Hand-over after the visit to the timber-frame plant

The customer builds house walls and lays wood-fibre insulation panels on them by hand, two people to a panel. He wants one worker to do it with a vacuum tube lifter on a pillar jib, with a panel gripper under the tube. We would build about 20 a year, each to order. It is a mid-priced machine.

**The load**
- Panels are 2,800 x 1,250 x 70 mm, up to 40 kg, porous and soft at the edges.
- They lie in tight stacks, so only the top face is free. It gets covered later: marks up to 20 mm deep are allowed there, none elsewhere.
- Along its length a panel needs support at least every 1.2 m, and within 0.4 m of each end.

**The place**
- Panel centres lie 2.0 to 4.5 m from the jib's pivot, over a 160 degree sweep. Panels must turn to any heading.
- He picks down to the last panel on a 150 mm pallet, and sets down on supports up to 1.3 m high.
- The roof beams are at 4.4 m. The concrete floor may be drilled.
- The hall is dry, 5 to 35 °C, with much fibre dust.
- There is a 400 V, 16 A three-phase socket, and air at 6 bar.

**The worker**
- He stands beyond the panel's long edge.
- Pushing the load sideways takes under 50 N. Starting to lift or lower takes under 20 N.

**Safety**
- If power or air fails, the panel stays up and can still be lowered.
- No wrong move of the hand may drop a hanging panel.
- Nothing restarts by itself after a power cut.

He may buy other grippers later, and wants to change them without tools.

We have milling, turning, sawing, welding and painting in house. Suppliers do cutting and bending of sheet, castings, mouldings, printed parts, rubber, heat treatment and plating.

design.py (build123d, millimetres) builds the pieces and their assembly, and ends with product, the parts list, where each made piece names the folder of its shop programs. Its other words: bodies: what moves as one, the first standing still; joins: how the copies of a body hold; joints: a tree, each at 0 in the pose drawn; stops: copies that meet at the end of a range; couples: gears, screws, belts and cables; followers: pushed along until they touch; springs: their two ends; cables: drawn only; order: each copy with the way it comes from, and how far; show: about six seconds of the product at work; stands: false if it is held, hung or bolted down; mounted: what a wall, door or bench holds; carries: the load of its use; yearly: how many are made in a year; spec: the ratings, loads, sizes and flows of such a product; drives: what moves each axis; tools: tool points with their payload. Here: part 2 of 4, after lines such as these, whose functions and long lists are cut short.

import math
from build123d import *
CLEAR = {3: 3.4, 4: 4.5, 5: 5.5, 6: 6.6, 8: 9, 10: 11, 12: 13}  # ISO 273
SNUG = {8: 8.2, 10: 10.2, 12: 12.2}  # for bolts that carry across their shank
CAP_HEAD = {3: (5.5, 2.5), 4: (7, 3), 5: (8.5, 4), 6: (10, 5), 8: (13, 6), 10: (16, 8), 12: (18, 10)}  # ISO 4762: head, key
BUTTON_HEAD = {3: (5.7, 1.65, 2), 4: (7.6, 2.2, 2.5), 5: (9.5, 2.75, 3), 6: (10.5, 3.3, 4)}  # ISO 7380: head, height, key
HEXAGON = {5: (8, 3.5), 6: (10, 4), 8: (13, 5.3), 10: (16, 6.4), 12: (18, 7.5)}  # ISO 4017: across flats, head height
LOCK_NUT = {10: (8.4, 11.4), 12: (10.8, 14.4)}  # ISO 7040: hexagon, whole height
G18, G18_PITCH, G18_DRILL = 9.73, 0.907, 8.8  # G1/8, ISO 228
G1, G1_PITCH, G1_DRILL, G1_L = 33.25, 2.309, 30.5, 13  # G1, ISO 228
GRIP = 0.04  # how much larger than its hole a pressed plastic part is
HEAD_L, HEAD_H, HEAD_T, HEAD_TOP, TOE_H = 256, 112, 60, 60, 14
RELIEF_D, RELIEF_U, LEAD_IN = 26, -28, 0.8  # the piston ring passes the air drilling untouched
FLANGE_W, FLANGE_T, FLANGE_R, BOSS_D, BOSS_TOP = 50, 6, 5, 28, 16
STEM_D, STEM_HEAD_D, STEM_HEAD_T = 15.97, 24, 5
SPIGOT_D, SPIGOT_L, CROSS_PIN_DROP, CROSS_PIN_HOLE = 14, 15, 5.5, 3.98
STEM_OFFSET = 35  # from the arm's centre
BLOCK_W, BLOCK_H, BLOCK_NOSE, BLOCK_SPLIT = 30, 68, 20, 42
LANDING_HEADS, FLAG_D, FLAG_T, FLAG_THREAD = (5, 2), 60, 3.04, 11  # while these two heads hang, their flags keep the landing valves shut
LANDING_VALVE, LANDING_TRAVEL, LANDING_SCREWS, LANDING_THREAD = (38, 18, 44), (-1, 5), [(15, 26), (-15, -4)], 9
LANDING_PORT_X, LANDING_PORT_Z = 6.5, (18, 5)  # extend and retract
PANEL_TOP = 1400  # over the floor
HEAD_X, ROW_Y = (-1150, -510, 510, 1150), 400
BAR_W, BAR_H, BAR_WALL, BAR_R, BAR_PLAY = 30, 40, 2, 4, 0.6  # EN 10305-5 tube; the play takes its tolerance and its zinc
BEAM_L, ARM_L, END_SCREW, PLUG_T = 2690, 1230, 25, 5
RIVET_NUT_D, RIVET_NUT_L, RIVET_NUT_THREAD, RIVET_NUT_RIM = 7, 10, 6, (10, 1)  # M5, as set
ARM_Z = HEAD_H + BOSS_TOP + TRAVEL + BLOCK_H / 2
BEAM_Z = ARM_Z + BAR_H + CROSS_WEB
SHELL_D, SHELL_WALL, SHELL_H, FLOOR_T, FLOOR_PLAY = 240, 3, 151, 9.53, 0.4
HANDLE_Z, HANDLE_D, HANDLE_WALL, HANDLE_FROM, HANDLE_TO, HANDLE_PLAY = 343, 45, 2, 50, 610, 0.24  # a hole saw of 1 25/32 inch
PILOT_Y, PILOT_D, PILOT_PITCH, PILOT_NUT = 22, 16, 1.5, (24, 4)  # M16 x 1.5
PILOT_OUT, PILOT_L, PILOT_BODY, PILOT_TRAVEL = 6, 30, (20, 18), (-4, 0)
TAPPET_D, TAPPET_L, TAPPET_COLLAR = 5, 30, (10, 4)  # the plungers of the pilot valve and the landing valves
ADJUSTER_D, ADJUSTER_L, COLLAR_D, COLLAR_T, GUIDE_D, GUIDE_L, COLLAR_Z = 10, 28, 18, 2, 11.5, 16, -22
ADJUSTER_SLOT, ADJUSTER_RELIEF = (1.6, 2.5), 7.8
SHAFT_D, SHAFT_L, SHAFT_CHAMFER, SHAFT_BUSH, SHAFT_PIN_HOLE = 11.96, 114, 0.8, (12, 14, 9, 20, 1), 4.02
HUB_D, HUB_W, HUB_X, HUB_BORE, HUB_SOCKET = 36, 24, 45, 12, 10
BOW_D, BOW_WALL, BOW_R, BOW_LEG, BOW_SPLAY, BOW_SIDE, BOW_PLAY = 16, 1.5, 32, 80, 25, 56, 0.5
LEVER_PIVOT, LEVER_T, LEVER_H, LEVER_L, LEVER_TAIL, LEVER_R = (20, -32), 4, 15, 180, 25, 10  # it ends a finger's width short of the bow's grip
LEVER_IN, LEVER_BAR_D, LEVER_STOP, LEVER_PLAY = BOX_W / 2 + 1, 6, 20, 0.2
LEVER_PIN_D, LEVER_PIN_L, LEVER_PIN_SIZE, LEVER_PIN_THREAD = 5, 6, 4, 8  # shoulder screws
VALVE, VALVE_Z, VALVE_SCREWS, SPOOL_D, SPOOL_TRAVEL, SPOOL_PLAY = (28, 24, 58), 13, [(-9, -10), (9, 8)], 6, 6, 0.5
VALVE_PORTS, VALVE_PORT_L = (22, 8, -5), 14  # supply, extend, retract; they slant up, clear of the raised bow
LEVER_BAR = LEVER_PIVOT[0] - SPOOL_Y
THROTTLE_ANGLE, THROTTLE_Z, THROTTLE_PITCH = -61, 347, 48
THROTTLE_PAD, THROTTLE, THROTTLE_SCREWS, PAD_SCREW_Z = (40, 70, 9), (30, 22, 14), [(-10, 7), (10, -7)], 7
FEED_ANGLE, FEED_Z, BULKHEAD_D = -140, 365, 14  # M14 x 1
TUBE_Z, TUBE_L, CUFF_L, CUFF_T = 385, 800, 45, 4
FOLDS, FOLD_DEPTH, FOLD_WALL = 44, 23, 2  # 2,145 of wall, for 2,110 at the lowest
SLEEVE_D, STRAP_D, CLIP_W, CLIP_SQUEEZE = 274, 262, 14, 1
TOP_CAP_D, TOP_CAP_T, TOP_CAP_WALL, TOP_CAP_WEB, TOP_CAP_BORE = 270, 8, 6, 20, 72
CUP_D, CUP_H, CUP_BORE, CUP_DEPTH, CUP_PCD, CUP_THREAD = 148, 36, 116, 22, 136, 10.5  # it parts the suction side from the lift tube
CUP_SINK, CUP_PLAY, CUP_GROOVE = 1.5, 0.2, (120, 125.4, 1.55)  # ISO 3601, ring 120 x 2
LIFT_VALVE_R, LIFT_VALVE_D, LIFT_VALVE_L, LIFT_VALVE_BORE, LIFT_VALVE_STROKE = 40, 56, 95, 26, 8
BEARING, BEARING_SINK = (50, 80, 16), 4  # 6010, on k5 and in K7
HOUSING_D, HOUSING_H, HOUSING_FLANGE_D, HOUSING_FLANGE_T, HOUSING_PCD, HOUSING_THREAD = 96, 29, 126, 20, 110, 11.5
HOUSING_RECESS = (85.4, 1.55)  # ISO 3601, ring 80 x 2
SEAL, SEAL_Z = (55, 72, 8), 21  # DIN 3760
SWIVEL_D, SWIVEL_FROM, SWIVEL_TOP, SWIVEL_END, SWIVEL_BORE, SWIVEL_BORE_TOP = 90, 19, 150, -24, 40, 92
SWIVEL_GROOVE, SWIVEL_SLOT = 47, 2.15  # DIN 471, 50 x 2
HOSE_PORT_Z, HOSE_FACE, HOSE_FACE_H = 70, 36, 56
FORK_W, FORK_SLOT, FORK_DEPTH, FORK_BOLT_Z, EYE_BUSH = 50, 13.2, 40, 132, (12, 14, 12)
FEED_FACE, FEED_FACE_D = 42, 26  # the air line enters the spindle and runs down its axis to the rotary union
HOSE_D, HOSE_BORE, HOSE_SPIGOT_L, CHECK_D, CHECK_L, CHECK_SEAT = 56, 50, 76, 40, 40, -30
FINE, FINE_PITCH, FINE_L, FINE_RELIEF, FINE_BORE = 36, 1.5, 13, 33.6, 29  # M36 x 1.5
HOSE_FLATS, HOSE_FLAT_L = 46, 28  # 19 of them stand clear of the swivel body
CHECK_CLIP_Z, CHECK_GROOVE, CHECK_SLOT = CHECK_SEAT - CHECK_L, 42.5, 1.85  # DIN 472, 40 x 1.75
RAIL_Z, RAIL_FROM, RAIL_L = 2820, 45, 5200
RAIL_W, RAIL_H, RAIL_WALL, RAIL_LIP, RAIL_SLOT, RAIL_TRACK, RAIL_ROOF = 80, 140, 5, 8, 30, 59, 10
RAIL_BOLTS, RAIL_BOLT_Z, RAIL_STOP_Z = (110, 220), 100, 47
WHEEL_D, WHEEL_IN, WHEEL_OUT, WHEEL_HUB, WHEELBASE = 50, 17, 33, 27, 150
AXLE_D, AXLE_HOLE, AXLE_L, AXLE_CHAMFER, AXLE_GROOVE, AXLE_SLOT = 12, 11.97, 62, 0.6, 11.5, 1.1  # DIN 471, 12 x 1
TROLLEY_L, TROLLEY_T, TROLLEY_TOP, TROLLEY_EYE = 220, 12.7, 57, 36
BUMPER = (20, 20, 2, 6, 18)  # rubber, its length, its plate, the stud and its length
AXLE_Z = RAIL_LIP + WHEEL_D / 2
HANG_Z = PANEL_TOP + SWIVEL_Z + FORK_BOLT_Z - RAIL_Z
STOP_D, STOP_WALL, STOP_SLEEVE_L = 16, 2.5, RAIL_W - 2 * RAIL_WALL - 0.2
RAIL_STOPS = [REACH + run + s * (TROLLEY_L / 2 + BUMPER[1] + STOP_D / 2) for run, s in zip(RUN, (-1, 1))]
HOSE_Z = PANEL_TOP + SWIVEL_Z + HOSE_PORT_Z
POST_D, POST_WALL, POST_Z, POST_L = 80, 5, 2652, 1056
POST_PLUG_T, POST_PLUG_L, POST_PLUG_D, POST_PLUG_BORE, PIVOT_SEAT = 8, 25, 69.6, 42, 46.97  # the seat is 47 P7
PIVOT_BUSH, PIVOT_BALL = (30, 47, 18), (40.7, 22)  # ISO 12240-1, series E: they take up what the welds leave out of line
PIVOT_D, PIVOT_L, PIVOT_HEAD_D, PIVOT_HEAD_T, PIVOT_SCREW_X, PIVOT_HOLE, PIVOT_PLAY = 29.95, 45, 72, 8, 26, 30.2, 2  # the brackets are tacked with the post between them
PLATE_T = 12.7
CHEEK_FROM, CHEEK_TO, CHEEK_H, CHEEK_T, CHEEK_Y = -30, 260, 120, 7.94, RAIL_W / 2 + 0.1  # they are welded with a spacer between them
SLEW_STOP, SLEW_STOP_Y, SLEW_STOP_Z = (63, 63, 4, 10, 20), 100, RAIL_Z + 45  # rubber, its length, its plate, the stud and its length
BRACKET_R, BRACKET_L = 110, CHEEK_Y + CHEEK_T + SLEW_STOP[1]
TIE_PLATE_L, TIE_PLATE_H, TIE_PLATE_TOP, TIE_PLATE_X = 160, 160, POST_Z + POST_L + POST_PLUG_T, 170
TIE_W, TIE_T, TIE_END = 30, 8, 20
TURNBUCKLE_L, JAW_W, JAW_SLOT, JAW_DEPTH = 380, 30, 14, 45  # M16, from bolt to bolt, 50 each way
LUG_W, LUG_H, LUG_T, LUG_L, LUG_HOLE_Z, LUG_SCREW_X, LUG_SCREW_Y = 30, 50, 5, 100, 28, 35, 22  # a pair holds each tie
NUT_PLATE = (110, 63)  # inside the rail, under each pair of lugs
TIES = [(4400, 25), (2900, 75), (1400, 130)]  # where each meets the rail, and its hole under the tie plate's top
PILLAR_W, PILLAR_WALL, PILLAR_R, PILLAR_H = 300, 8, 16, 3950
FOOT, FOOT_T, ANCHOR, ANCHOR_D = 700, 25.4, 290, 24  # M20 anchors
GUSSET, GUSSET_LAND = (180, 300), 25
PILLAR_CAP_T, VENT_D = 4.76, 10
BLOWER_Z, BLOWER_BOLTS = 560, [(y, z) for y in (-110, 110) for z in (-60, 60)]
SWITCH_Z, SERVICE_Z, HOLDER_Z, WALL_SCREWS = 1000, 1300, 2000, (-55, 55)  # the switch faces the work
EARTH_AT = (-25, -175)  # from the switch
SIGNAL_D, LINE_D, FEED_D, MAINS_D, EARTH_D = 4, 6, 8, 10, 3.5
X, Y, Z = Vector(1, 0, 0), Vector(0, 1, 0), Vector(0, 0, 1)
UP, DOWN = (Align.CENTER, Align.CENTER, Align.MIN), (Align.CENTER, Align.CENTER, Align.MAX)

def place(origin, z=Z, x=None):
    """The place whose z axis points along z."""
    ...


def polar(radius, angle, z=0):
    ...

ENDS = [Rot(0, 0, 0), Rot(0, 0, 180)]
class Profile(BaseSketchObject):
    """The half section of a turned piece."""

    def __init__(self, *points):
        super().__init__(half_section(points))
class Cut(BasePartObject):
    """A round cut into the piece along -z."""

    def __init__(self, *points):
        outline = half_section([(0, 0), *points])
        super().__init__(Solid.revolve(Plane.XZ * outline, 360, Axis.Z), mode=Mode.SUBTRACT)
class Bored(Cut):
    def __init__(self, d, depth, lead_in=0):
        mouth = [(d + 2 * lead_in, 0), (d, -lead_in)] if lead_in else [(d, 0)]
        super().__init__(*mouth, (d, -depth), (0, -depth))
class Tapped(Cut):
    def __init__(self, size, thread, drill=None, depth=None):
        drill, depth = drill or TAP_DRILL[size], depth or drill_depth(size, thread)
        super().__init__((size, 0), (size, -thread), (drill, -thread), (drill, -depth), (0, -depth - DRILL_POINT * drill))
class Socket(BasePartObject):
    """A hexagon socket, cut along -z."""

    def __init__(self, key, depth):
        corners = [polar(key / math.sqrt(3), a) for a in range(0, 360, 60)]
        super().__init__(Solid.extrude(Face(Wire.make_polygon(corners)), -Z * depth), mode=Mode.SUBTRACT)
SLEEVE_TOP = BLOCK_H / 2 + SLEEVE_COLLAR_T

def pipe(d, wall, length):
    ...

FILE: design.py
def make_spring_adjuster():  # sets the force at the bow
    with BuildPart() as adjuster:
        with BuildSketch(Plane.XZ):
            Profile((0, -ADJUSTER_L), (ADJUSTER_D, -ADJUSTER_L, 1), (ADJUSTER_D, -3), (ADJUSTER_RELIEF, -3), (ADJUSTER_RELIEF, 0), (COLLAR_D, 0), (COLLAR_D, COLLAR_T),
                    (GUIDE_D, COLLAR_T), (GUIDE_D, COLLAR_T + GUIDE_L, 1.5), (0, COLLAR_T + GUIDE_L))
        revolve(axis=Axis.Z)
        with Locations((0, 0, -ADJUSTER_L)):
            Box(2 * ADJUSTER_D, *ADJUSTER_SLOT, align=UP, mode=Mode.SUBTRACT)
    return adjuster.part


def make_bow_shaft():
    with BuildPart() as shaft:
        Cylinder(SHAFT_D / 2, SHAFT_L)
        chamfer(shaft.edges().filter_by(GeomType.CIRCLE), SHAFT_CHAMFER)
        with Locations(*[place((0, SHAFT_D / 2, z), Y) for z in (-HUB_X, 0, HUB_X)]):
            Bored(SHAFT_PIN_HOLE, SHAFT_D)
    return shaft.part


def make_bow_hub():
    with BuildPart() as hub:
        with BuildSketch(Plane.XZ):
            Profile((HUB_BORE, -HUB_W / 2, 0.5), (HUB_D, -HUB_W / 2, 2), (HUB_D, HUB_W / 2, 2), (HUB_BORE, HUB_W / 2, 0.5))
        revolve(axis=Axis.Z)
        with Locations(place((-HUB_D / 2, 0, 0), -X)):
            Bored(BOW_D + BOW_PLAY, HUB_D / 2 - HUB_SOCKET)
        with Locations(place((0, HUB_D / 2, 0), Y)):
            Bored(CROSS_PIN_HOLE, HUB_D)
    return hub.part


BOW_GRIP = 2 * (HUB_X + BOW_R * (1 - 2 * math.cos(math.radians(BOW_SPLAY))) + BOW_SIDE * math.sin(math.radians(BOW_SPLAY)))
BOW_PATH = [(BOW_LEG, BOW_SPLAY), (BOW_SIDE, -90 - BOW_SPLAY), (BOW_GRIP, -90 - BOW_SPLAY), (BOW_SIDE, BOW_SPLAY), (BOW_LEG, 0)]  # each straight, and the bend after it


def make_control_bow():
    at, way = Vector(HUB_X, -HUB_SOCKET), -Y
    with BuildPart() as bow:
        with BuildSketch(Plane(at, z_dir=way)):
            Circle(BOW_D / 2)
            Circle(BOW_D / 2 - BOW_WALL, mode=Mode.SUBTRACT)
        with BuildLine():
            for straight, bend in BOW_PATH:
                at = Line(at, at + way * straight) @ 1
                if bend:
                    arc = JernArc(at, way, BOW_R, bend)
                    at, way = arc @ 1, arc % 1
        sweep()
    return bow.part


LEVER_HOLES = [(LEVER_PIN_D + LEVER_PLAY, 0), (LEVER_BAR_D + LEVER_PLAY, -LEVER_BAR)]


def make_release_lever():
    out = LEVER_IN + LEVER_T
    with BuildPart() as lever:
        with BuildSketch():
            RectangleRounded(2 * out, 2 * LEVER_L, LEVER_R + LEVER_T)
            RectangleRounded(2 * LEVER_IN, 2 * (LEVER_L - LEVER_T), LEVER_R, mode=Mode.SUBTRACT)
            with Locations((0, LEVER_TAIL)):
                Rectangle(2 * out, LEVER_L, align=(Align.CENTER, Align.MIN), mode=Mode.SUBTRACT)
        extrude(amount=LEVER_H / 2, both=True)
        for d, y in LEVER_HOLES:
            with Locations(place((out, y, 0), X)):
                Bored(d, 2 * out)
    return lever.part


def make_release_bar():
    with BuildPart() as rod:
        Cylinder(LEVER_BAR_D / 2, 2 * (LEVER_IN + LEVER_T))
    return rod.part


THROTTLE_HOLES = [(x, s * THROTTLE_PITCH / 2 + y) for s in (-1, 1) for x, y in THROTTLE_SCREWS]


def make_throttle_pad():
    with BuildPart() as pad:
        with Locations((0, 0, THROTTLE_PAD[2])):
            Box(*THROTTLE_PAD[:2], 2 * THROTTLE_PAD[2], align=DOWN)
        with Locations((0, 0, -SHELL_D / 2)):
            Cylinder(SHELL_D / 2, THROTTLE_PAD[1], rotation=(90, 0, 0), mode=Mode.SUBTRACT)
        for d, spots in ((3, THROTTLE_HOLES), (CLEAR[3], [(0, -PAD_SCREW_Z), (0, PAD_SCREW_Z)])):
            with Locations(*[(*p, THROTTLE_PAD[2]) for p in spots]):
                Bored(d, 2 * THROTTLE_PAD[2])
    return pad.part


# ================================================================ swivel
HOUSING_SCREWS = [polar(HOUSING_PCD / 2, a) for a in range(0, 360, 60)]
CUP_SCREWS = [polar(CUP_PCD / 2, a) for a in range(30, 360, 60)]


def make_top_cap():
    inside, under = SHELL_D - 2 * TOP_CAP_WALL, TOP_CAP_T - TOP_CAP_WEB
    with BuildPart() as cap:
        with BuildSketch(Plane.XZ):
            Profile((inside, -CUFF_L, 1), (SHELL_D, -CUFF_L, 2), (SHELL_D, 0), (TOP_CAP_D, 0, 1), (TOP_CAP_D, TOP_CAP_T, 1), (BEARING[1], TOP_CAP_T, 0.5),
                    (BEARING[1], TOP_CAP_T - BEARING_SINK), (TOP_CAP_BORE, TOP_CAP_T - BEARING_SINK), (TOP_CAP_BORE, under + CUP_SINK),
                    (CUP_D + CUP_PLAY, under + CUP_SINK), (CUP_D + CUP_PLAY, under), (inside, under))
        revolve(axis=Axis.Z)
        with Locations(*[p + Z * TOP_CAP_T for p in HOUSING_SCREWS]):  # blind, so that no air passes them
            Tapped(6, HOUSING_THREAD)
        with Locations(*[place(p + Z * (under + CUP_SINK), -Z) for p in CUP_SCREWS]):
            Tapped(6, CUP_THREAD)
    return cap.part


def make_valve_cup():
    inner, outer, deep = CUP_GROOVE
    with BuildPart() as cup:
        with BuildSketch(Plane.XZ):
            Profile((0, -CUP_H), (CUP_D, -CUP_H, 1), (CUP_D, 0, 0.5), (outer, 0), (outer, -deep), (inner, -deep), (inner, 0), (CUP_BORE, 0), (CUP_BORE, -CUP_DEPTH), (0, -CUP_DEPTH))
        revolve(axis=Axis.Z)
        for d, spots in ((G18, [(0, 0)]), (G1, [(LIFT_VALVE_R, 0)]), (CLEAR[6], CUP_SCREWS)):
            with Locations(*spots):
                Bored(d, CUP_H)
    return cup.part


def make_bearing_housing():
    seat = BEARING[2] - BEARING_SINK
    with BuildPart() as housing:
        with BuildSketch(Plane.XZ):
            Profile((BEARING[1], HOUSING_RECESS[1], 0.4), HOUSING_RECESS, (HOUSING_RECESS[0], 0), (HOUSING_FLANGE_D, 0, 0.5),
                    (HOUSING_FLANGE_D, HOUSING_FLANGE_T, 0.5), (HOUSING_D, HOUSING_FLANGE_T), (HOUSING_D, HOUSING_H, 1),
                    (SEAL[1], HOUSING_H, LEAD_IN), (SEAL[1], seat), (BEARING[1], seat))
        revolve(axis=Axis.Z)
        with Locations(*[p + Z * HOUSING_FLANGE_T for p in HOUSING_SCREWS]):
            Bored(CLEAR[6], HOUSING_FLANGE_T)
    return housing.part


def make_swivel_body():
    groove = -BEARING[2] - SWIVEL_SLOT
    with BuildPart() as swivel:
        with BuildSketch(Plane.XZ):
            Profile((0, SWIVEL_BORE_TOP), (SWIVEL_BORE, SWIVEL_BORE_TOP), (SWIVEL_BORE, SWIVEL_END), (BEARING[0], SWIVEL_END, 1), (BEARING[0], groove), (SWIVEL_GROOVE, groove),
                    (SWIVEL_GROOVE, -BEARING[2]), (BEARING[0], -BEARING[2]), (BEARING[0], 0), (SEAL[0], 0, 0.8), (SEAL[0], SWIVEL_FROM), (SWIVEL_D, SWIVEL_FROM, 1),
                    (SWIVEL_D, SWIVEL_TOP, 1), (0, SWIVEL_TOP))
        revolve(axis=Axis.Z)
        with Locations((0, 0, SWIVEL_TOP)):
            Box(SWIVEL_D, FORK_SLOT, FORK_DEPTH, align=DOWN, mode=Mode.SUBTRACT)
            with GridLocations(0, FORK_W + SWIVEL_D, 1, 2):
                Box(SWIVEL_D, SWIVEL_D, FORK_DEPTH, align=DOWN, mode=Mode.SUBTRACT)
        with Locations(place((0, FORK_W / 2, FORK_BOLT_Z), Y)):
            Bored(SNUG[12], FORK_W)
        with Locations(place((0, HOSE_FACE, HOSE_PORT_Z), Y)):
            Box(SWIVEL_D, HOSE_FACE_H, SWIVEL_D, align=UP, mode=Mode.SUBTRACT)
            Bored(FINE, HOSE_FACE - 6)
        with Locations(place((-SWIVEL_D / 2, 0, HOSE_PORT_Z), -X)):
            Bored(FEED_FACE_D, SWIVEL_D / 2 - FEED_FACE)
            Bored(BULKHEAD_D, (SWIVEL_D - FINE) / 2)
    return swivel.part


def make_hose_spigot():
    with BuildPart() as spigot:
        with BuildSketch(Plane.XZ):
            Profile((CHECK_D, -HOSE_SPIGOT_L, 0.8), (HOSE_BORE, -HOSE_SPIGOT_L, 1.5), (HOSE_BORE, 0, 0.5),
                    (FINE_RELIEF, 0), (FINE_RELIEF, 2 * FINE_PITCH), (FINE, 2 * FINE_PITCH), (FINE, FINE_L, 1), (FINE_BORE, FINE_L),
                    (FINE_BORE, CHECK_SEAT), (CHECK_D, CHECK_SEAT), (CHECK_D, CHECK_CLIP_Z), (CHECK_GROOVE, CHECK_CLIP_Z),
                    (CHECK_GROOVE, CHECK_CLIP_Z - CHECK_SLOT), (CHECK_D, CHECK_CLIP_Z - CHECK_SLOT))
        revolve(axis=Axis.Z)
        with GridLocations(0, HOSE_FLATS + HOSE_BORE, 1, 2):  # spanner flats
            Box(HOSE_BORE, HOSE_BORE, HOSE_FLAT_L, align=DOWN, mode=Mode.SUBTRACT)
    return spigot.part


# ================================================================ crane
AXLES = [(s * WHEELBASE / 2, AXLE_Z) for s in (-1, 1)]


def make_trolley_plate():
    half = [(TROLLEY_EYE / 2, HANG_Z - TROLLEY_EYE / 2), (TROLLEY_L / 2, -12), (TROLLEY_L / 2, TROLLEY_TOP)]
    with BuildPart() as plate:
        with BuildSketch() as outline:
            Polygon(*half, *[(-x, z) for x, z in half[::-1]], align=None)
            fillet(outline.vertices(), 3)
            for d, spots in ((AXLE_HOLE, AXLES), (EYE_BUSH[1], [(0, HANG_Z)])):
                with Locations(*spots):
                    Circle(d / 2, mode=Mode.SUBTRACT)
        extrude(amount=TROLLEY_T)
        with Locations(*[place((s * TROLLEY_L / 2, RAIL_STOP_Z, TROLLEY_T / 2), X * s) for s in (-1, 1)]):
            Tapped(BUMPER[3], BUMPER[4] + 2)
    return plate.part


def make_axle():
    with BuildPart() as axle:
        Cylinder(AXLE_D / 2, AXLE_L)
        chamfer(axle.edges().filter_by(GeomType.CIRCLE), AXLE_CHAMFER)
        for s in (-1, 1):
            with BuildSketch(Plane.XY.offset(s * (WHEEL_HUB + AXLE_SLOT / 2))):
                Circle(AXLE_D)
                Circle(AXLE_GROOVE / 2, mode=Mode.SUBTRACT)
            extrude(amount=AXLE_SLOT / 2, both=True, mode=Mode.SUBTRACT)
    return axle.part


RAIL_CROSS_HOLES = [(CLEAR[12], x, RAIL_BOLT_Z) for x in RAIL_BOLTS] + [(SNUG[10], x, RAIL_STOP_Z) for x in RAIL_STOPS]
LUG_SCREWS = [(i * LUG_SCREW_X, j * LUG_SCREW_Y) for i in (-1, 1) for j in (-1, 1)]
RAIL_TOP_HOLES = [(x + dx, y) for x, _ in TIES for dx, y in LUG_SCREWS]


def rail_section():
    inside, base = RAIL_W - 2 * RAIL_WALL, (Align.CENTER, Align.MIN)
    with BuildSketch() as section:
        RectangleRounded(RAIL_W, RAIL_H, 3, align=base)
        Rectangle(RAIL_SLOT, RAIL_LIP, align=base, mode=Mode.SUBTRACT)
        with Locations((0, RAIL_LIP)):
            RectangleRounded(inside, RAIL_TRACK - RAIL_LIP, 1, align=base, mode=Mode.SUBTRACT)
        with Locations((0, RAIL_TRACK + RAIL_WALL)):
            RectangleRounded(inside, RAIL_H - RAIL_ROOF - RAIL_TRACK - RAIL_WALL, 3, align=base, mode=Mode.SUBTRACT)
    return section.sketch


def make_rail():
    with BuildPart() as rail:
        with BuildSketch(Plane.YZ.offset(RAIL_FROM)):
            add(rail_section())
        extrude(amount=RAIL_L)
        for d, x, z in RAIL_CROSS_HOLES:
            with Locations(place((x, RAIL_W / 2, z), Y)):
                Bored(d, RAIL_W)
        with Locations(*[(*p, RAIL_H) for p in RAIL_TOP_HOLES]):
            Bored(CLEAR[10], RAIL_ROOF)
    return rail.part


def make_stop_sleeve():
    return pipe(STOP_D, STOP_WALL, STOP_SLEEVE_L)


def make_rail_lug():
    with BuildPart() as lug:
        with BuildSketch(Plane.YZ):
            Polygon((0, 0), (LUG_W, 0), (LUG_W, LUG_T), (LUG_T, LUG_T), (LUG_T, LUG_H), (0, LUG_H), align=None)
        extrude(amount=LUG_L / 2, both=True)
        with Locations(place((0, LUG_T, LUG_HOLE_Z), Y)):
            Bored(SNUG[12], LUG_T)
        with Locations(*[(s * LUG_SCREW_X, LUG_SCREW_Y - TIE_T / 2, LUG_T) for s in (-1, 1)]):
            Bored(CLEAR[10], LUG_T)
    return lug.part


def make_nut_plate():
    with BuildPart() as plate:
        with BuildSketch():
            RectangleRounded(*NUT_PLATE, 5)
            with Locations(*LUG_SCREWS):
                Circle(10 / 2, mode=Mode.SUBTRACT)
        extrude(amount=PLATE_T)
    return plate.part


TIE_ENDS = [(Vector(TIE_PLATE_X, 0, TIE_PLATE_TOP - drop), Vector(x, 0, RAIL_Z + RAIL_H + LUG_HOLE_Z)) for x, drop in TIES]
TIE_SPANS = [(b - a).length - TURNBUCKLE_L for a, b in TIE_ENDS]


def tie(span):
    with BuildPart() as flat:
        with BuildSketch():
            Rectangle(span + 2 * TIE_END, TIE_W)
            with GridLocations(span, 0, 2, 1):
                Circle(SNUG[12] / 2, mode=Mode.SUBTRACT)
        extrude(amount=TIE_T)
    return flat.part


def make_long_tie():
    return tie(TIE_SPANS[0])


def make_middle_tie():
    return tie(TIE_SPANS[1])


def make_short_tie():
    return tie(TIE_SPANS[2])


def make_post():
    return pipe(POST_D, POST_WALL, POST_L)


def make_post_plug():
    shoulder = PIVOT_BUSH[2] - POST_PLUG_T
    with BuildPart() as plug:
        with BuildSketch(Plane.XZ):
            Profile((PIVOT_SEAT, -POST_PLUG_T, 0.8), (POST_D, -POST_PLUG_T, 1), (POST_D, 0), (POST_PLUG_D, 0), (POST_PLUG_D, POST_PLUG_L, 1.5),
                    (POST_PLUG_BORE, POST_PLUG_L), (POST_PLUG_BORE, shoulder), (PIVOT_SEAT, shoulder))
        revolve(axis=Axis.Z)
    return plug.part


def make_cheek():
    with BuildPart() as cheek:
        with BuildSketch():
            with Locations(((CHEEK_FROM + CHEEK_TO) / 2, RAIL_H / 2)):
                RectangleRounded(CHEEK_TO - CHEEK_FROM, CHEEK_H, 10)
            with Locations(*[(x, RAIL_BOLT_Z) for x in RAIL_BOLTS]):
                Circle(CLEAR[12] / 2, mode=Mode.SUBTRACT)
        extrude(amount=CHEEK_T)
    return cheek.part


def make_tie_plate():
    with BuildPart() as plate:
        with BuildSketch() as outline:
            with Locations((POST_D / 2, 0)):
                Rectangle(TIE_PLATE_L, TIE_PLATE_H, align=(Align.MIN, Align.MAX))
            fillet(outline.vertices().group_by(Axis.X)[-1], 20)
            with Locations(*[(TIE_PLATE_X, -drop) for _, drop in TIES]):
                Circle(SNUG[12] / 2, mode=Mode.SUBTRACT)
        extrude(amount=PLATE_T)
    return plate.part


PIVOT_SCREWS = [(0, s * PIVOT_SCREW_X) for s in (-1, 1)]


def make_pivot_pin():
    with BuildPart() as pin:
        with BuildSketch(Plane.XZ):
            Profile((0, -PIVOT_HEAD_T), (PIVOT_HEAD_D, -PIVOT_HEAD_T, 1), (PIVOT_HEAD_D, 0), (PIVOT_D, 0), (PIVOT_D, PIVOT_L, 1.5), (0, PIVOT_L))
        revolve(axis=Axis.Z)
        with Locations(*PIVOT_SCREWS):
            Bored(CLEAR[8], PIVOT_HEAD_T)
    return pin.part


def make_bracket():
    with BuildPart() as bracket:
        with BuildSketch():
            Circle(BRACKET_R)
            Rectangle(BRACKET_L, 2 * BRACKET_R, align=(Align.MAX, Align.CENTER))
            for d, spots in ((PIVOT_HOLE, [(0, 0)]), (8, PIVOT_SCREWS)):
                with Locations(*spots):
                    Circle(d / 2, mode=Mode.SUBTRACT)
        extrude(amount=PLATE_T)
    return bracket.part


BACK_HOLES = [*[(8, y, BLOWER_Z + z) for y, z in BLOWER_BOLTS], *[(6, y, z) for z in (SERVICE_Z, HOLDER_Z) for y in WALL_SCREWS]]
FRONT_HOLES = [*[(6, y, SWITCH_Z) for y in WALL_SCREWS], (6, EARTH_AT[0], SWITCH_Z + EARTH_AT[1]), *[(SLEW_STOP[3], s * SLEW_STOP_Y, SLEW_STOP_Z - FOOT_T) for s in (-1, 1)]]
PILLAR_HOLES = [(side, *hole) for side, holes in ((-1, BACK_HOLES), (1, FRONT_HOLES)) for hole in holes]


def make_pillar():
    with BuildPart() as pillar:
        with BuildSketch():
            RectangleRounded(PILLAR_W, PILLAR_W, PILLAR_R)
            RectangleRounded(PILLAR_W - 2 * PILLAR_WALL, PILLAR_W - 2 * PILLAR_WALL, PILLAR_R - PILLAR_WALL, mode=Mode.SUBTRACT)
        extrude(amount=PILLAR_H)
        for side, size, y, z in PILLAR_HOLES:
            with Locations(place((side * PILLAR_W / 2, y, z), X * side)):
                Bored(size, PILLAR_WALL)
    return pillar.part


ANCHORS = [(x, y) for a in (-ANCHOR, ANCHOR) for b in (-ANCHOR / 2, ANCHOR / 2) for x, y in ((a, b), (b, a))]


def make_pillar_foot():
    with BuildPart() as foot:
        with BuildSketch():
            RectangleRounded(FOOT, FOOT, 30)
            with Locations(*ANCHORS):
                Circle(ANCHOR_D / 2, mode=Mode.SUBTRACT)
        extrude(amount=FOOT_T)
    return foot.part


def make_gusset():
    with BuildPart() as gusset:
        with BuildSketch():
            Polygon((15, 0), (GUSSET[0], 0), (GUSSET[0], GUSSET_LAND), (GUSSET_LAND, GUSSET[1]), (0, GUSSET[1]), (0, 15), align=None)
        extrude(amount=PLATE_T)
    return gusset.part


def make_pillar_cap():
    with BuildPart() as cap:
        with BuildSketch():
            RectangleRounded(PILLAR_W - PILLAR_WALL, PILLAR_W - PILLAR_WALL, PILLAR_R)
            Circle(VENT_D / 2, mode=Mode.SUBTRACT)
        extrude(amount=PILLAR_CAP_T)
    return cap.part


# ================================================================ standard parts
def shank(size, length):
    tip = min(0.12 * size, 0.6)
    return [(0, -length), (size, -length, tip)]


def cap_screw(size, length):
    head, key = CAP_HEAD[size]
    with BuildPart() as screw:
        with BuildSketch(Plane.XZ):
            Profile(*shank(size, length), (size, 0), (head, 0), (head, size, 0.09 * size), (0, size))
        revolve(axis=Axis.Z)
        with Locations((0, 0, size)):
            Socket(key, 0.55 * size)
    return screw.part


def button_screw(size, length):
    head, high, key = BUTTON_HEAD[size]
    with BuildPart() as screw:
        with BuildSketch(Plane.XZ):
            with BuildLine():
                Polyline((0.6 * key, high), (0, high), (0, -length), (size / 2 - 0.12 * size, -length), (size / 2, 0.12 * size - length), (size / 2, 0), (head / 2, 0), (head / 2, 0.15 * high))
                RadiusArc((head / 2, 0.15 * high), (0.6 * key, high), -0.6 * head)
            make_face()
        revolve(axis=Axis.Z)
        with Locations((0, 0, high)):
            Socket(key, 0.6 * high)
    return screw.part


def countersunk_screw(size, length):
    with BuildPart() as screw:
        with BuildSketch(Plane.XZ):
            Profile(*shank(size, length), (size, -0.62 * size), (2.24 * size, 0), (0, 0))
        revolve(axis=Axis.Z)
        Socket(BUTTON_HEAD[size][2], 0.44 * size)
    return screw.part


def set_screw(size, length, dog=0):
    tip = [(0, -length), (dog, -length), (dog, size / 2 - length), (size, size / 2 - length, 0.5)] if dog else shank(size, length)
    with BuildPart() as screw:
        with BuildSketch(Plane.XZ):
            Profile(*tip, (size, 0), (0, 0))
        revolve(axis=Axis.Z)
        Socket(size / 2, 0.4 * size)
    return screw.part


def shoulder_screw(d, shoulder, size, thread, head, high):
    with BuildPart() as screw:
        with BuildSketch(Plane.XZ):
            Profile(*shank(size, thread), (size, 0), (d, 0), (d, shoulder), (head, shoulder), (head, shoulder + high, 0.5), (0, shoulder + high))
        revolve(axis=Axis.Z)
        with Locations((0, 0, shoulder + high)):
            Socket(d / 2, high / 2)
    return screw.part


def hex_bolt(size, length):
    with BuildPart() as bolt:
        with BuildSketch(Plane.XZ):
            Profile(*shank(size, length), (size, 0), (0, 0))
        revolve(axis=Axis.Z)
        with BuildSketch():
            RegularPolygon(HEXAGON[size][0] / 2, 6, major_radius=False)
        extrude(amount=HEXAGON[size][1])
    return bolt.part


def nut(size, thin=False):
    with BuildPart() as hexagon:
        with BuildSketch():
            RegularPolygon(HEXAGON[size][0] / 2, 6, major_radius=False)
        extrude(amount=size / 2 if thin else LOCK_NUT[size][0])
        if not thin:
            Cylinder(0.44 * HEXAGON[size][0], LOCK_NUT[size][1], align=UP)
        Hole(size / 2)
    return hexagon.part


def make_rivet_nut():
    rim, thick = RIVET_NUT_RIM
    with BuildPart() as sleeve:
        with BuildSketch(Plane.XZ):
            Profile((5.4, thick), (rim, thick), (rim, 0), (RIVET_NUT_D, 0), (RIVET_NUT_D, -BAR_WALL), (rim - 1, -BAR_WALL), (rim - 1, -BAR_WALL - 1.5), (RIVET_NUT_D, -BAR_WALL - 1.5),
                    (RIVET_NUT_D, -RIVET_NUT_L), (5, -RIVET_NUT_L), (5, RIVET_NUT_THREAD - RIVET_NUT_L), (5.4, RIVET_NUT_THREAD - RIVET_NUT_L))
        revolve(axis=Axis.Z)
    return sleeve.part


def dowel(d, length):
    with BuildPart() as pin:
        Cylinder(d / 2, length, align=UP)
        chamfer(pin.edges().filter_by(GeomType.CIRCLE), d / 10)
    return pin.part


def o_ring(bore, cord):
    with BuildPart() as ring:
        Torus((bore + cord) / 2, cord / 2)
    return ring.part


def bush(bore, outside, length, flange=0, thick=0):
    """A plain bush stands on z = 0; a flanged one hangs from it by its flange."""
    low = thick - length if flange else 0
    top = [(outside, 0), (flange, 0), (flange, thick)] if flange else [(outside, length, 0.3)]
    with BuildPart() as sleeve:
        with BuildSketch(Plane.XZ):
            Profile((bore, low), (outside, low, 0.3), *top, (bore, low + length))
        revolve(axis=Axis.Z)
    return sleeve.part


def circlip(groove, width, lug, gap, thick):
    """DIN 471 on a shaft; DIN 472 in a bore, with width and lug negative."""
    r = groove / 2
    with BuildPart() as ring:
        with BuildSketch():
            Circle(max(r, r + width))
            Circle(min(r, r + width), mode=Mode.SUBTRACT)
            reach, across = r + 0.55 * lug, gap / 2 + 0.45 * abs(lug)
            eyes = [(s * across, -math.sqrt(reach**2 - across**2)) for s in (-1, 1)]
            with Locations(*eyes):
                Circle(0.44 * abs(lug))
                Circle(0.2 * abs(lug), mode=Mode.SUBTRACT)
            Rectangle(gap, groove, align=(Align.CENTER, Align.MAX), mode=Mode.SUBTRACT)
        extrude(amount=thick)
    return ring.part


FITTING_H = 19


def push_in_fitting(d):
    with BuildPart() as fitting:
        with BuildSketch(Plane.XZ):
            Profile((d - 2, -6), (G18, -6, 0.5), (G18, 0), (d + 6.5, 0), (d + 6.5, FITTING_H - 3, 0.6), (d + 2, FITTING_H - 3), (d + 2, FITTING_H - 1.5), (d + 4.5, FITTING_H - 1.5),
                    (d + 4.5, FITTING_H), (d + 0.2, FITTING_H), (d + 0.2, 3), (d - 2, 3))
        revolve(axis=Axis.Z)
    return fitting.part


def hexagon_nut(flats, bore, high):
    with BuildPart() as hexagon:
        with BuildSketch():
            RegularPolygon(flats / 2, 6, major_radius=False)
            Circle(bore / 2, mode=Mode.SUBTRACT)
        extrude(amount=high)
    return hexagon.part


BULKHEAD_OUT, BULKHEAD_IN, BULKHEAD_WEB = 16, 26, 8


def bulkhead_union(d, size):
    with BuildPart() as union:
        with BuildSketch(Plane.XZ):
            Profile((d - 2, -BULKHEAD_WEB), (d + 0.2, -BULKHEAD_WEB), (d + 0.2, -BULKHEAD_IN), (size, -BULKHEAD_IN, 0.6), (size, BULKHEAD_OUT, 1), (d + 0.2, BULKHEAD_OUT), (d + 0.2, 0), (d - 2, 0))
        revolve(axis=Axis.Z)
        add(hexagon_nut(size + 3, size, 5))
    return union.part


ROTARY_H, ROTARY_SOCKET = 38, 16


def make_rotary_stem():
    with BuildPart() as stem:
        with BuildSketch(Plane.XZ):
            Profile((5, -6), (G18, -6, 0.5), (G18, 7), (8, 7), (8, 20), (5, 20))
        revolve(axis=Axis.Z)
        add(hexagon_nut(14, G18, 6))
    return stem.part


def make_rotary_union():
    floor = ROTARY_H - ROTARY_SOCKET
    with BuildPart() as union:
        with BuildSketch(Plane.XZ):
            Profile((8, 7), (17, 7, 0.5), (17, floor + 4), (13, floor + 6), (13, ROTARY_H), (FEED_D + 0.2, ROTARY_H), (FEED_D + 0.2, floor), (5, floor), (5, 20), (8, 20))
        revolve(axis=Axis.Z)
    return union.part


UNION_ARM, UNION_D = 20, 11


def union(ways, lines=(LINE_D,) * 4):
    wall = UNION_D - LINE_D
    with BuildPart() as piece:
        Box(*[lines[0] + wall + 1] * 3)
        for way, d in zip(ways, lines):
            with Locations(place(way * UNION_ARM, way)):
                Cylinder((d + wall) / 2, UNION_ARM - 4, align=DOWN)
                Bored(d + 0.2, 13)
        for way, d, less in zip(ways, lines, (2, 2, 2.2, 2.2)):
            with Locations(place(way * UNION_ARM, way)):
                Bored(d - less, UNION_ARM + 1)
    return piece.part


def make_tube_plug():
    with BuildPart() as plug:
        with BuildSketch():
            RectangleRounded(BAR_H, BAR_W, BAR_R)
        extrude(amount=PLUG_T)
        fillet(plug.faces().sort_by(Axis.Z)[-1].edges(), 2)
        with BuildSketch():
            RectangleRounded(BAR_H - 2 * BAR_WALL + GRIP, BAR_W - 2 * BAR_WALL + GRIP, BAR_R - BAR_WALL)
            Rectangle(BAR_H - 2 * BAR_WALL - 3.2, BAR_W - 2 * BAR_WALL - 3.2, mode=Mode.SUBTRACT)
        extrude(amount=-13)
    return plug.part


TIED = [(BAR_W / 2 + LINE_D / 2, 9), (BAR_W / 2 + LINE_D / 2, 3)]  # where the two lines lie against a bar
ON_HANDLE = [(-7.5, 25.6), (0, 25.7), (6.5, 24.9), (-12.3, 21.3)]  # supply, extend, retract and lift signal on the handle tube


def cable_tie(on_handle=False):
    w, h = BAR_W / 2, BAR_H / 2
    with BuildPart() as loop:
        with BuildSketch(mode=Mode.PRIVATE) as bundle:
            if on_handle:
                Circle(HANDLE_D / 2)
                Polygon((18, 13), (9.5, 27.5), (2, 29.4), (-9, 30.2), (-12.5, 27), (-18, 13), align=None)
            else:
                Polygon((-w, -h), (w, -h), (w + LINE_D + 0.4, 0), (w + LINE_D + 0.4, 12), (w, h), (-w, h), align=None)
                fillet(bundle.vertices(), BAR_R - 0.5)
        with BuildSketch():
            add(bundle.sketch)
            offset(amount=1.2)
            with Locations((0, -(HANDLE_D / 2 if on_handle else h) - 2.5)):
                Rectangle(6, 4)
            add(bundle.sketch, mode=Mode.SUBTRACT)
        extrude(amount=2.4, both=True)
    return loop.part


PLUNGER_THREAD = 20


def make_plunger_body():
    with BuildPart() as body:
        Cylinder(6, PLUNGER_THREAD, align=DOWN)
        with BuildSketch():
            RegularPolygon(7, 6, major_radius=False)
        extrude(amount=7)
        Hole(3.03)
    return body.part


def make_plunger_pin():
    with BuildPart() as pin:
        with BuildSketch(Plane.XZ):
            Profile((0, -PLUNGER_THREAD - 6), (6, -PLUNGER_THREAD - 6, 0.5), (6, 7.3), (15, 7.3), (15, 16), (25, 21), (25, 26), (19, 30), (0, 31.3))
        revolve(axis=Axis.Z)
    return pin.part


VALVE_PORT_WAY = (Z - X).normalized()
VALVE_PORT_MOUTHS = [place(Vector(-VALVE[0] / 2, 0, z) + VALVE_PORT_WAY * VALVE_PORT_L, VALVE_PORT_WAY) for z in VALVE_PORTS]


def make_needle_valve():
    ports = list(zip(VALVE_PORT_MOUTHS, (FEED_D, LINE_D, LINE_D)))
    with BuildPart() as valve:
        Box(*VALVE)
        for mouth, d in ports:
            with Locations(mouth):
                Cylinder(d / 2 + 2, VALVE_PORT_L + d / 2 + 2.5, align=DOWN)
        for mouth, d in ports:
            with Locations(mouth):
                Bored(d + 0.2, 13)
        with Locations(*[place((-VALVE[0] / 2 - 1, 0, z + 1), -X) for z in VALVE_PORTS]):
            Bored(3, VALVE[0] / 2)
        with Locations(*[place((0, -VALVE[1] / 2, z), -Y) for z in (-20, 20)]):  # silencers
            Cylinder(4.5, 14, align=UP)
        with Locations((0, 0, VALVE[2] / 2)):
            Bored(SPOOL_D + 0.1, VALVE[2])
        with Locations(*[place((x, -VALVE[1] / 2, z), -Y) for x, z in VALVE_SCREWS]):
            Bored(CLEAR[4], VALVE[1])
    return valve.part


def make_valve_spool():
    top, foot = VALVE[2] / 2, LEVER_PIVOT[1] + LEVER_BAR_D / 2 + SPOOL_PLAY - VALVE_Z
    with BuildPart() as spool:
        with BuildSketch(Plane.XZ):
            Profile((0, foot), (12, foot), (12, -top - SPOOL_TRAVEL), (SPOOL_D, -top - SPOOL_TRAVEL), (SPOOL_D, top), (10, top), (10, top + 9), (22, top + 9), (22, top + 17, 2), (0, top + 17))
        revolve(axis=Axis.Z)
    return spool.part


class TappetRoom(Cut):
    """The room of a valve's plunger, below the place of its tip."""

    def __init__(self, travel):
        (collar, thick), rod = TAPPET_COLLAR, TAPPET_D + 0.1
        top, floor = travel[1] - TAPPET_L + thick, travel[0] - TAPPET_L
        super().__init__((rod, 0), (rod, top), (collar + 0.1, top), (collar + 0.1, floor), (0, floor))

def make_tappet():  # a spring in its valve pushes it out
    collar, thick = TAPPET_COLLAR
    with BuildPart() as tappet:
        with BuildSketch(Plane.XZ):
            Profile((0, -TAPPET_L), (collar, -TAPPET_L), (collar, thick - TAPPET_L), (TAPPET_D, thick - TAPPET_L), (TAPPET_D, 0, 1), (0, 0))
        revolve(axis=Axis.Z)
    return tappet.part


SIGNAL_SOCKET = 11
PILOT_MOUTHS = [place(way * (PILOT_BODY[0] / 2 + 9) - Z * (PILOT_OUT + PILOT_L + 10), way) for way in (-X, Y)]  # supply and signal


def make_pilot_valve():  # it is screwed in until its plunger touches the rocker
    with BuildPart() as valve:
        with Locations((0, 0, -PILOT_OUT)):
            Cylinder(PILOT_D / 2, PILOT_L, align=DOWN)
        with Locations((0, 0, -PILOT_OUT - PILOT_L)):
            Cylinder(PILOT_BODY[0] / 2, PILOT_BODY[1], align=DOWN)
        TappetRoom(PILOT_TRAVEL)
        with Locations(*PILOT_MOUTHS):
            Cylinder(4.5, SIGNAL_SOCKET + 1, align=DOWN)
            Bored(SIGNAL_D + 0.2, SIGNAL_SOCKET)
    return valve.part


LANDING_TIP = Vector(0, LANDING_VALVE[1] / 2, SLEEVE_TOP + STEM_HEAD_T)
LANDING_MOUTHS = [[place((s * LANDING_PORT_X, LANDING_VALVE[1] + 8, z), Y) for s in (1, -1)] for z in LANDING_PORT_Z]  # in and out, for each line


def make_landing_valve():
    with BuildPart() as valve:
        with Locations((0, 0, BLOCK_H / 2)):
            Box(*LANDING_VALVE, align=(Align.CENTER, Align.MIN, Align.MAX))
        with Locations(LANDING_TIP):
            TappetRoom(LANDING_TRAVEL)
        with Locations(*[mouth for pair in LANDING_MOUTHS for mouth in pair]):
            Cylinder(5, 8, align=DOWN)
            Bored(LINE_D + 0.2, 13)
        with Locations(*[place((x, LANDING_VALVE[1], z), Y) for x, z in LANDING_SCREWS]):
            Bored(CLEAR[4], LANDING_VALVE[1])
    return valve.part


POPPET_SEAT, POPPET_PISTON, POPPET_STEM, POPPET_T, POPPET_D = -8, -55, 8, 5, 32
LIFT_VALVE_MOUTH = place((0, 0, -LIFT_VALVE_L - 8), -Z)


def make_lift_valve():  # its spring and the suction shut it; the pilot valve's signal opens it by degrees
    room, floor, stem, low = 44, -45, POPPET_STEM + 0.1, POPPET_PISTON - POPPET_T - LIFT_VALVE_STROKE
    with BuildPart() as valve:
        with BuildSketch(Plane.XZ):
            Profile((LIFT_VALVE_BORE, G1_L), (G1, G1_L, 1), (G1, 0), (LIFT_VALVE_D, 0, 1), (LIFT_VALVE_D, -LIFT_VALVE_L, 2), (0, -LIFT_VALVE_L),
                    (0, low), (POPPET_D + 0.1, low), (POPPET_D + 0.1, POPPET_PISTON), (stem, POPPET_PISTON), (stem, floor), (room, floor), (room, POPPET_SEAT), (LIFT_VALVE_BORE, POPPET_SEAT))
        revolve(axis=Axis.Z)
        with Locations(*[place(polar(LIFT_VALVE_D / 2, a, floor + 15), polar(1, a)) for a in range(0, 360, 90)]):  # inlets
            Bored(24, 12)
        with Locations(LIFT_VALVE_MOUTH):
            Cylinder(4.5, 8, align=DOWN)
            Bored(SIGNAL_D + 0.2, SIGNAL_SOCKET)
    return valve.part


def make_lift_poppet():
    with BuildPart() as poppet:
        with Locations((0, 0, POPPET_SEAT), (0, 0, POPPET_PISTON)):
            Cylinder(POPPET_D / 2, POPPET_T, align=DOWN)
        with Locations((0, 0, POPPET_SEAT)):
            Cylinder(POPPET_STEM / 2, POPPET_SEAT - POPPET_PISTON, align=DOWN)
    return poppet.part


THROTTLE_END = THROTTLE[0] / 2 + 9


def make_throttle():
    with BuildPart() as valve:
        Box(*THROTTLE, align=UP)
        with Locations(*[place((s * THROTTLE_END, 0, THROTTLE[2] / 2), X * s) for s in (-1, 1)]):
            Cylinder(6, 9, align=DOWN)
            Bored(LINE_D + 0.2, 14)
            Bored(3, THROTTLE_END)
        with Locations(*[(*p, THROTTLE[2]) for p in THROTTLE_SCREWS]):
            Bored(CLEAR[3], THROTTLE[2])
        with Locations((0, 0, THROTTLE[2])):
            Bored(6, 6)
    return valve.part


def make_throttle_knob():
    with BuildPart() as knob:
        with BuildSketch(Plane.XZ):
            Profile((0, THROTTLE[2] - 5), (6, THROTTLE[2] - 5), (6, THROTTLE[2]), (10, THROTTLE[2]), (10, THROTTLE[2] + 5), (17, THROTTLE[2] + 5), (17, THROTTLE[2] + 16, 2), (0, THROTTLE[2] + 16))
        revolve(axis=Axis.Z)
    return knob.part


BELLOWS_L = TUBE_L - 2 * CUFF_L


def bellows(root, depth):
    """It begins and ends half way between root and crest."""
    folds = [(root + depth, 0), *[(root + 2 * depth * (1 - k % 2), BELLOWS_L * (k + 0.5) / (2 * FOLDS)) for k in range(2 * FOLDS)], (root + depth, BELLOWS_L)]
    with BuildPart() as hose:
        with BuildSketch(Plane.XZ):
            Profile(*[(d + 2 * FOLD_WALL, z) for d, z in folds], *folds[::-1])
        revolve(axis=Axis.Z)
    return hose.part


def make_lift_tube():  # the vacuum acts on the mean diameter of its folds
    return bellows(SHELL_D - FOLD_DEPTH, FOLD_DEPTH)


def make_tube_sleeve():
    root = SHELL_D - FOLD_DEPTH + 2 * FOLD_WALL
    return bellows(root, (SLEEVE_D - root) / 2 - FOLD_WALL)


def make_tube_cuff():
    return pipe(SHELL_D + 2 * CUFF_T, CUFF_T, CUFF_L)


def hose_clip(d, housing):
    with BuildPart() as clip:
        with BuildSketch():
            Circle(d / 2 + 0.8)
            with Locations((0, d / 2)):
                Rectangle(20, housing, align=(Align.CENTER, Align.MIN))
            Circle(d / 2, mode=Mode.SUBTRACT)
        extrude(amount=CLIP_W / 2, both=True)
    return clip.part


def make_tube_strap():
    inside, hollow = SHELL_D + 2 * CUFF_T, STRAP_D - 3
    low, high = (CUFF_L - CLIP_W) / 2 - 0.5, (CUFF_L + CLIP_W) / 2 + 0.5
    with BuildPart() as strap:
        with BuildSketch(Plane.XZ):
            Profile((inside, 0), (STRAP_D, 0, 3), (STRAP_D, CUFF_L - 1), (inside, CUFF_L - 1), (inside, high), (hollow, high), (hollow, low), (inside, low))
        revolve(axis=Axis.Z)
    return strap.part


def make_shaft_seal():
    bore, outside, width = SEAL
    with BuildPart() as seal:
        with BuildSketch(Plane.XZ):
            Profile((bore + 3, 0), (outside, 0, 0.5), (outside, width), (outside - 4, width), (outside - 4, 2.2), (bore + 6, 2.2),
                    (bore + 6, width - 0.5), (bore + 3, width - 0.5), (bore, 0.72 * width), (bore + 3, 2.2))
        revolve(axis=Axis.Z)
    return seal.part


def bearing_ring(outer):
    """The inner ring carries the row of balls, the outer ring the seals."""
    bore, outside, width = BEARING
    play = 0.03 * outer
    race = [(60 + play, 0), (60 + play, 4 - play), (70 + play, 4 - play), (70 + play, width - 4 + play), (60 + play, width - 4 + play), (60 + play, width)]
    back = outside if outer else bore
    with BuildPart() as ring:
        with BuildSketch(Plane.XZ):
            Profile(*race, (back, width, 0.6), (back, 0, 0.6))
        revolve(axis=Axis.Z)
    return ring.part


def make_check_cage():
    with BuildPart() as cage:
        with BuildSketch(Plane.XZ):
            Profile((FINE_BORE, 0), (CHECK_D - 0.1, 0, 0.5), (CHECK_D - 0.1, CHECK_L), (CHECK_D - 2, CHECK_L), (CHECK_D - 2, 3), (FINE_BORE, 3))
        revolve(axis=Axis.Z)
        with Locations((0, 0, CHECK_L)):
            Box(CHECK_D - 1, 3, 6, align=DOWN)
            Cylinder(4, 12, align=DOWN)
            Bored(4, 12)
    return cage.part


def make_check_poppet():  # drawn off its seat by the air
    with BuildPart() as poppet:
        with BuildSketch(Plane.XZ):
            Profile((0, 12), (FINE_BORE + 1, 16), (FINE_BORE + 1, 18), (4, 24), (4, CHECK_L), (0, CHECK_L))
        revolve(axis=Axis.Z)
    return poppet.part


HOSE_CUFF_L, HOSE_CUFF_D, HOSE_CUFF_GRIP = 80, 63, 40


def make_hose_cuff():
    with BuildPart() as cuff:
        with BuildSketch(Plane.XZ):
            Profile((HOSE_BORE, 0), (HOSE_D + 2, 0), (HOSE_D + 2, HOSE_CUFF_GRIP), (HOSE_CUFF_D, HOSE_CUFF_GRIP + 5), (HOSE_CUFF_D, HOSE_CUFF_L), (HOSE_D + 0.4, HOSE_CUFF_L),
                    (HOSE_D + 0.4, HOSE_CUFF_GRIP + 8), (HOSE_BORE, HOSE_CUFF_GRIP + 8))
        revolve(axis=Axis.Z)
    return cuff.part


def buffer_stud(d, length, plate, size, stud):
    with BuildPart() as steel:
        with BuildSketch(Plane.XZ):
            Profile(*shank(size, stud), (size, 0), (d, 0), (d, plate), (0, plate))
        revolve(axis=Axis.Z)
    return steel.part


def buffer_rubber(d, length, plate, *stud):
    with BuildPart() as rubber:
        with BuildSketch(Plane.XZ):
            Profile((0, plate), (d, plate), (d, length, d / 20), (0, length))
        revolve(axis=Axis.Z)
    return rubber.part


def make_pivot_bush():
    with BuildPart() as ring:
        Cylinder(PIVOT_BUSH[1] / 2, PIVOT_BUSH[2])
        chamfer(ring.edges().filter_by(GeomType.CIRCLE), 0.6)
        Sphere(PIVOT_BALL[0] / 2 + 0.04, mode=Mode.SUBTRACT)
    return ring.part


def make_pivot_ball():
    with BuildPart() as ball:
        Sphere(PIVOT_BALL[0] / 2)
        Cylinder(PIVOT_BALL[0], PIVOT_BALL[1], mode=Mode.INTERSECT)
        Hole(PIVOT_BUSH[0] / 2)
    return ball.part


def make_turnbuckle():  # it is set once, to level the rail and share the load, and locked by its nuts
    half, body, nose = TURNBUCKLE_L / 2, 85, 16
    with BuildPart() as buckle:
        Box(2 * body, 40, 26)
        Box(2 * body - 48, 20, 26, mode=Mode.SUBTRACT)
        for s in (-1, 1):
            with Locations(place(X * s * (half + nose), X * s)):
                Box(JAW_W, JAW_W, nose + JAW_DEPTH + 15, align=DOWN)
                Cylinder(8, half + nose - 30, align=DOWN)
                Box(JAW_W, JAW_SLOT, nose + JAW_DEPTH, align=DOWN, mode=Mode.SUBTRACT)
            with Locations(place(X * s * body, X * s)):
                add(hexagon_nut(24, 16, 8))
            with Locations((s * half, 0, JAW_W / 2)):
                Bored(SNUG[12], JAW_W)
    return buckle.part


def make_wheel():  # it turns on its own ball bearing
    inner = TROLLEY_T / 2 + 0.1
    with BuildPart() as wheel:
        with BuildSketch(Plane.XZ):
            Profile((AXLE_D, inner), (20, inner), (20, WHEEL_IN), (WHEEL_D, WHEEL_IN, 1), (WHEEL_D, WHEEL_OUT, 1), (32, WHEEL_OUT), (32, WHEEL_HUB), (AXLE_D, WHEEL_HUB))
        revolve(axis=Axis.Z)
    return wheel.part


CARRIER_RING_W, CARRIER_EYE = 40, (-(HOSE_D / 2 + 10), 12)


def make_hose_carrier():  # its rollers turn
    drop = HOSE_Z - RAIL_Z
    with BuildPart() as carrier:
        with Locations((0, 0, RAIL_LIP + 24)):
            Box(80, RAIL_SLOT - 0.6, 40, align=DOWN)
        with Locations((0, 0, -0.5)):
            Box(80, RAIL_SLOT + 14, 14, align=DOWN)
            Box(26, 26, -drop - HOSE_D / 2, align=DOWN)
        with Locations(*[(x, 0, RAIL_LIP + 15) for x in (-24, 24)]):
            Cylinder(15, 2 * WHEEL_OUT - 2, rotation=(90, 0, 0))
        with BuildSketch(Plane.XZ):
            with Locations((0, drop)):
                Circle(HOSE_D / 2 + 7)
                with Locations(CARRIER_EYE):
                    Circle(FEED_D + 2)
        extrude(amount=CARRIER_RING_W / 2, both=True)
        for d, (x, z) in ((HOSE_D + 3, (0, 0)), (FEED_D + 3, CARRIER_EYE)):
            with Locations(place((x, CARRIER_RING_W / 2, drop + z), Y)):
                Bored(d, CARRIER_RING_W)
    return carrier.part


def make_rail_cap():
    with BuildPart() as cap:
        with BuildSketch(Plane.YZ):
            RectangleRounded(RAIL_W, RAIL_H, 3, align=(Align.CENTER, Align.MIN))
        extrude(amount=5)
        with BuildSketch(Plane.YZ):
            with Locations((0, (RAIL_H - RAIL_ROOF + RAIL_TRACK + RAIL_WALL) / 2)):
                RectangleRounded(RAIL_W - 2 * RAIL_WALL + GRIP, RAIL_H - RAIL_ROOF - RAIL_TRACK - RAIL_WALL + GRIP, 3)
                Rectangle(RAIL_W - 3 * RAIL_WALL, RAIL_H - RAIL_ROOF - RAIL_TRACK - 2 * RAIL_WALL, mode=Mode.SUBTRACT)
        extrude(amount=-20)
    return cap.part


# The blower stands on z = 0, which is the pillar's back, with its shaft upright along y
BLOWER_FOOT_T, BLOWER_AXIS, BLOWER_PORT, BLOWER_TOP, G2 = 6, 180, (62, 70), 160, 59.6
BLOWER_TERMINAL = Vector(0, 50, BLOWER_AXIS + 125)


def make_blower():
    with BuildPart() as blower:
        with Locations((0, 0, BLOWER_FOOT_T)):
            Box(260, 160, BLOWER_FOOT_T, align=DOWN)
            Box(100, 150, 110, align=UP)
            with Locations(*BLOWER_BOLTS):
                Bored(CLEAR[8], BLOWER_FOOT_T)
        with BuildSketch(Plane.XY.offset(BLOWER_AXIS)):
            Profile((0, -175), (220, -175), (250, -190), (334, -190, 25), (334, -90, 25), (180, -90), (180, 90), (190, 90), (190, BLOWER_TOP, 15), (0, BLOWER_TOP))
        revolve(axis=Axis((0, 0, BLOWER_AXIS), Y))
        with Locations(BLOWER_TERMINAL + Y * -70):
            Box(100, 100, 80)
        with Locations(place(BLOWER_TERMINAL, Y)):  # cable gland
            Cylinder(12, 20, align=DOWN)
            Bored(MAINS_D + 0.2, 20)
        with Locations(*[place((s * BLOWER_PORT[0], BLOWER_TOP, BLOWER_PORT[1]), Y) for s in (-1, 1)]):  # inlet and outlet silencers
            Cylinder(34, BLOWER_TOP + 130, align=DOWN)
            Bored(G2, 20)
            Bored(HOSE_BORE, BLOWER_TOP + 70)
    return blower.part


FILTER_H, RELIEF_PORT = 250, place((0, 58, 110), Y)


def make_inlet_filter():
    with BuildPart() as can:
        with BuildSketch(Plane.XZ):
            Profile((44, -16), (G2, -16, 1), (G2, 0), (70, 0), (70, 20), (104, 40), (104, FILTER_H - 70, 10), (HOSE_BORE, FILTER_H - 70), (HOSE_BORE, FILTER_H, 1), (44, FILTER_H))
        revolve(axis=Axis.Z)
        with Locations(RELIEF_PORT):
            Cylinder(22, 18, align=DOWN)
            Bored(G1, G1_L + 2)
            Bored(LIFT_VALVE_BORE, 50)
    return can.part


def make_relief_valve():  # the blower draws through it while the lift valve is shut
    with BuildPart() as valve:
        with BuildSketch(Plane.XZ):
            Profile((LIFT_VALVE_BORE, -G1_L), (G1, -G1_L, 1), (G1, 0), (38, 0), (38, 60, 2), (0, 60), (0, 12), (LIFT_VALVE_BORE, 12))
        revolve(axis=Axis.Z)
        add(hexagon_nut(41, 38, 14))
    return valve.part


WALL_LUG_T = 4


def wall_box():
    with BuildPart() as lugs:
        Box(2 * WALL_SCREWS[1] + 20, 30, WALL_LUG_T, align=UP)
        with Locations(*[(x, 0, WALL_LUG_T) for x in WALL_SCREWS]):
            Bored(CLEAR[6], WALL_LUG_T)
    return lugs.part


SWITCH_OUT, EARTH_OUT, SERVICE_OUT = Vector(0, -100, 40), Vector(EARTH_AT[0], -100, 14), Vector(40, -38, 40)


def make_motor_switch():
    with BuildPart() as switch:
        add(wall_box())
        Box(84, 160, 80, align=UP)
        with Locations((0, 25, 80)):  # stop button
            Cylinder(11, 14, align=UP)
            with Locations((0, 0, 14)):
                Cylinder(20, 12, align=UP)
        with Locations((0, -35, 80)):  # start button
            Cylinder(11, 8, align=UP)
        with Locations(place((0, 80, 40), Y)):  # IEC 60309 inlet, 16 A
            Cylinder(28, 40, align=UP)
        for mouth, d in ((SWITCH_OUT, MAINS_D), (EARTH_OUT, EARTH_D)):
            with Locations(place(mouth, -Y)):  # cable gland
                Cylinder(d / 2 + 7, 20, align=DOWN)
                Bored(d + 0.2, 20)
    return switch.part


LUG_RING_T, LUG_MOUTH = 0.8, place((0, 21.5, 2.5), Y)


def make_earth_lug():  # it lies on bare steel
    with BuildPart() as lug:
        with BuildSketch():
            Circle(6)
            Rectangle(3.4, 13, align=(Align.CENTER, Align.MIN))
            Circle(3.2, mode=Mode.SUBTRACT)
        extrude(amount=LUG_RING_T)
        with Locations(LUG_MOUTH):
            Cylinder(2.45, 10.5, align=DOWN)
            Bored(EARTH_D + 0.2, 8)
    return lug.part


RISER, RISER_LINE, HOSE_HOLDER_W = (110, 60), (80, 25), 20  # where hose and air line climb the pillar's back


def make_hose_holder():
    with BuildPart() as holder:
        add(wall_box())
        with BuildSketch(Plane.XZ):
            with Locations(RISER):
                Circle(HOSE_D / 2 + 7)
            Polygon((WALL_SCREWS[1] + 9, 0), (RISER[0], 0), (RISER[0], RISER[1]), (WALL_SCREWS[1] + 12, RISER_LINE[1] + 10), align=None)
            for d, spot in ((HOSE_D + 3, RISER), (FEED_D + 3, RISER_LINE)):
                with Locations(spot):
                    Circle(d / 2, mode=Mode.SUBTRACT)
        extrude(amount=HOSE_HOLDER_W / 2, both=True)
    return holder.part


def make_service_unit():
    with BuildPart() as unit:
        add(wall_box())
        with Locations((0, SERVICE_OUT.Y)):  # it hangs under its screws
            Box(80, 50, 64, align=UP)
            with Locations(place((0, -25, 38), -Y)):  # bowl
                Cylinder(20, 80, align=UP)
            with Locations(place((0, 25, 38), Y)):  # regulator knob
                Cylinder(17, 40, align=UP)
            with Locations((0, 0, 64)):  # gauge
                Cylinder(20, 18, align=UP)
            with Locations(place((-40, 0, 40), -X)):  # coupling plug, 7.2 bore
                Cylinder(6, 25, align=UP)
        with Locations(place(SERVICE_OUT, X)):
            Bored(FEED_D + 0.2, 16)
    return unit.part


# ================================================================ where everything stands
GRIPPER = Pos(0, 0, PANEL_TOP)
HEADS = [GRIPPER * Pos(x, y) * Rot(0, 0, 180 * (x > 0)) for x in HEAD_X for y in (-ROW_Y, ROW_Y)]  # the ports face the centre
SLIDES = [head * end for head in HEADS for end in ENDS]
HOLDERS = [head * Pos(0, 0, ARM_Z) for head in HEADS]
STEM_Z = HEAD_H + BOSS_TOP
LANDING_VALVES = [HOLDERS[h] * Pos(0, BLOCK_W / 2) for h in LANDING_HEADS]  # both face the beam
FLAGS = [HOLDERS[h] * Pos(0, 0, LANDING_TIP.Z) for h in LANDING_HEADS]
ARM_X = [x + math.copysign(STEM_OFFSET, x) for x in HEAD_X]
BEAM = GRIPPER * Pos(0, 0, BEAM_Z)
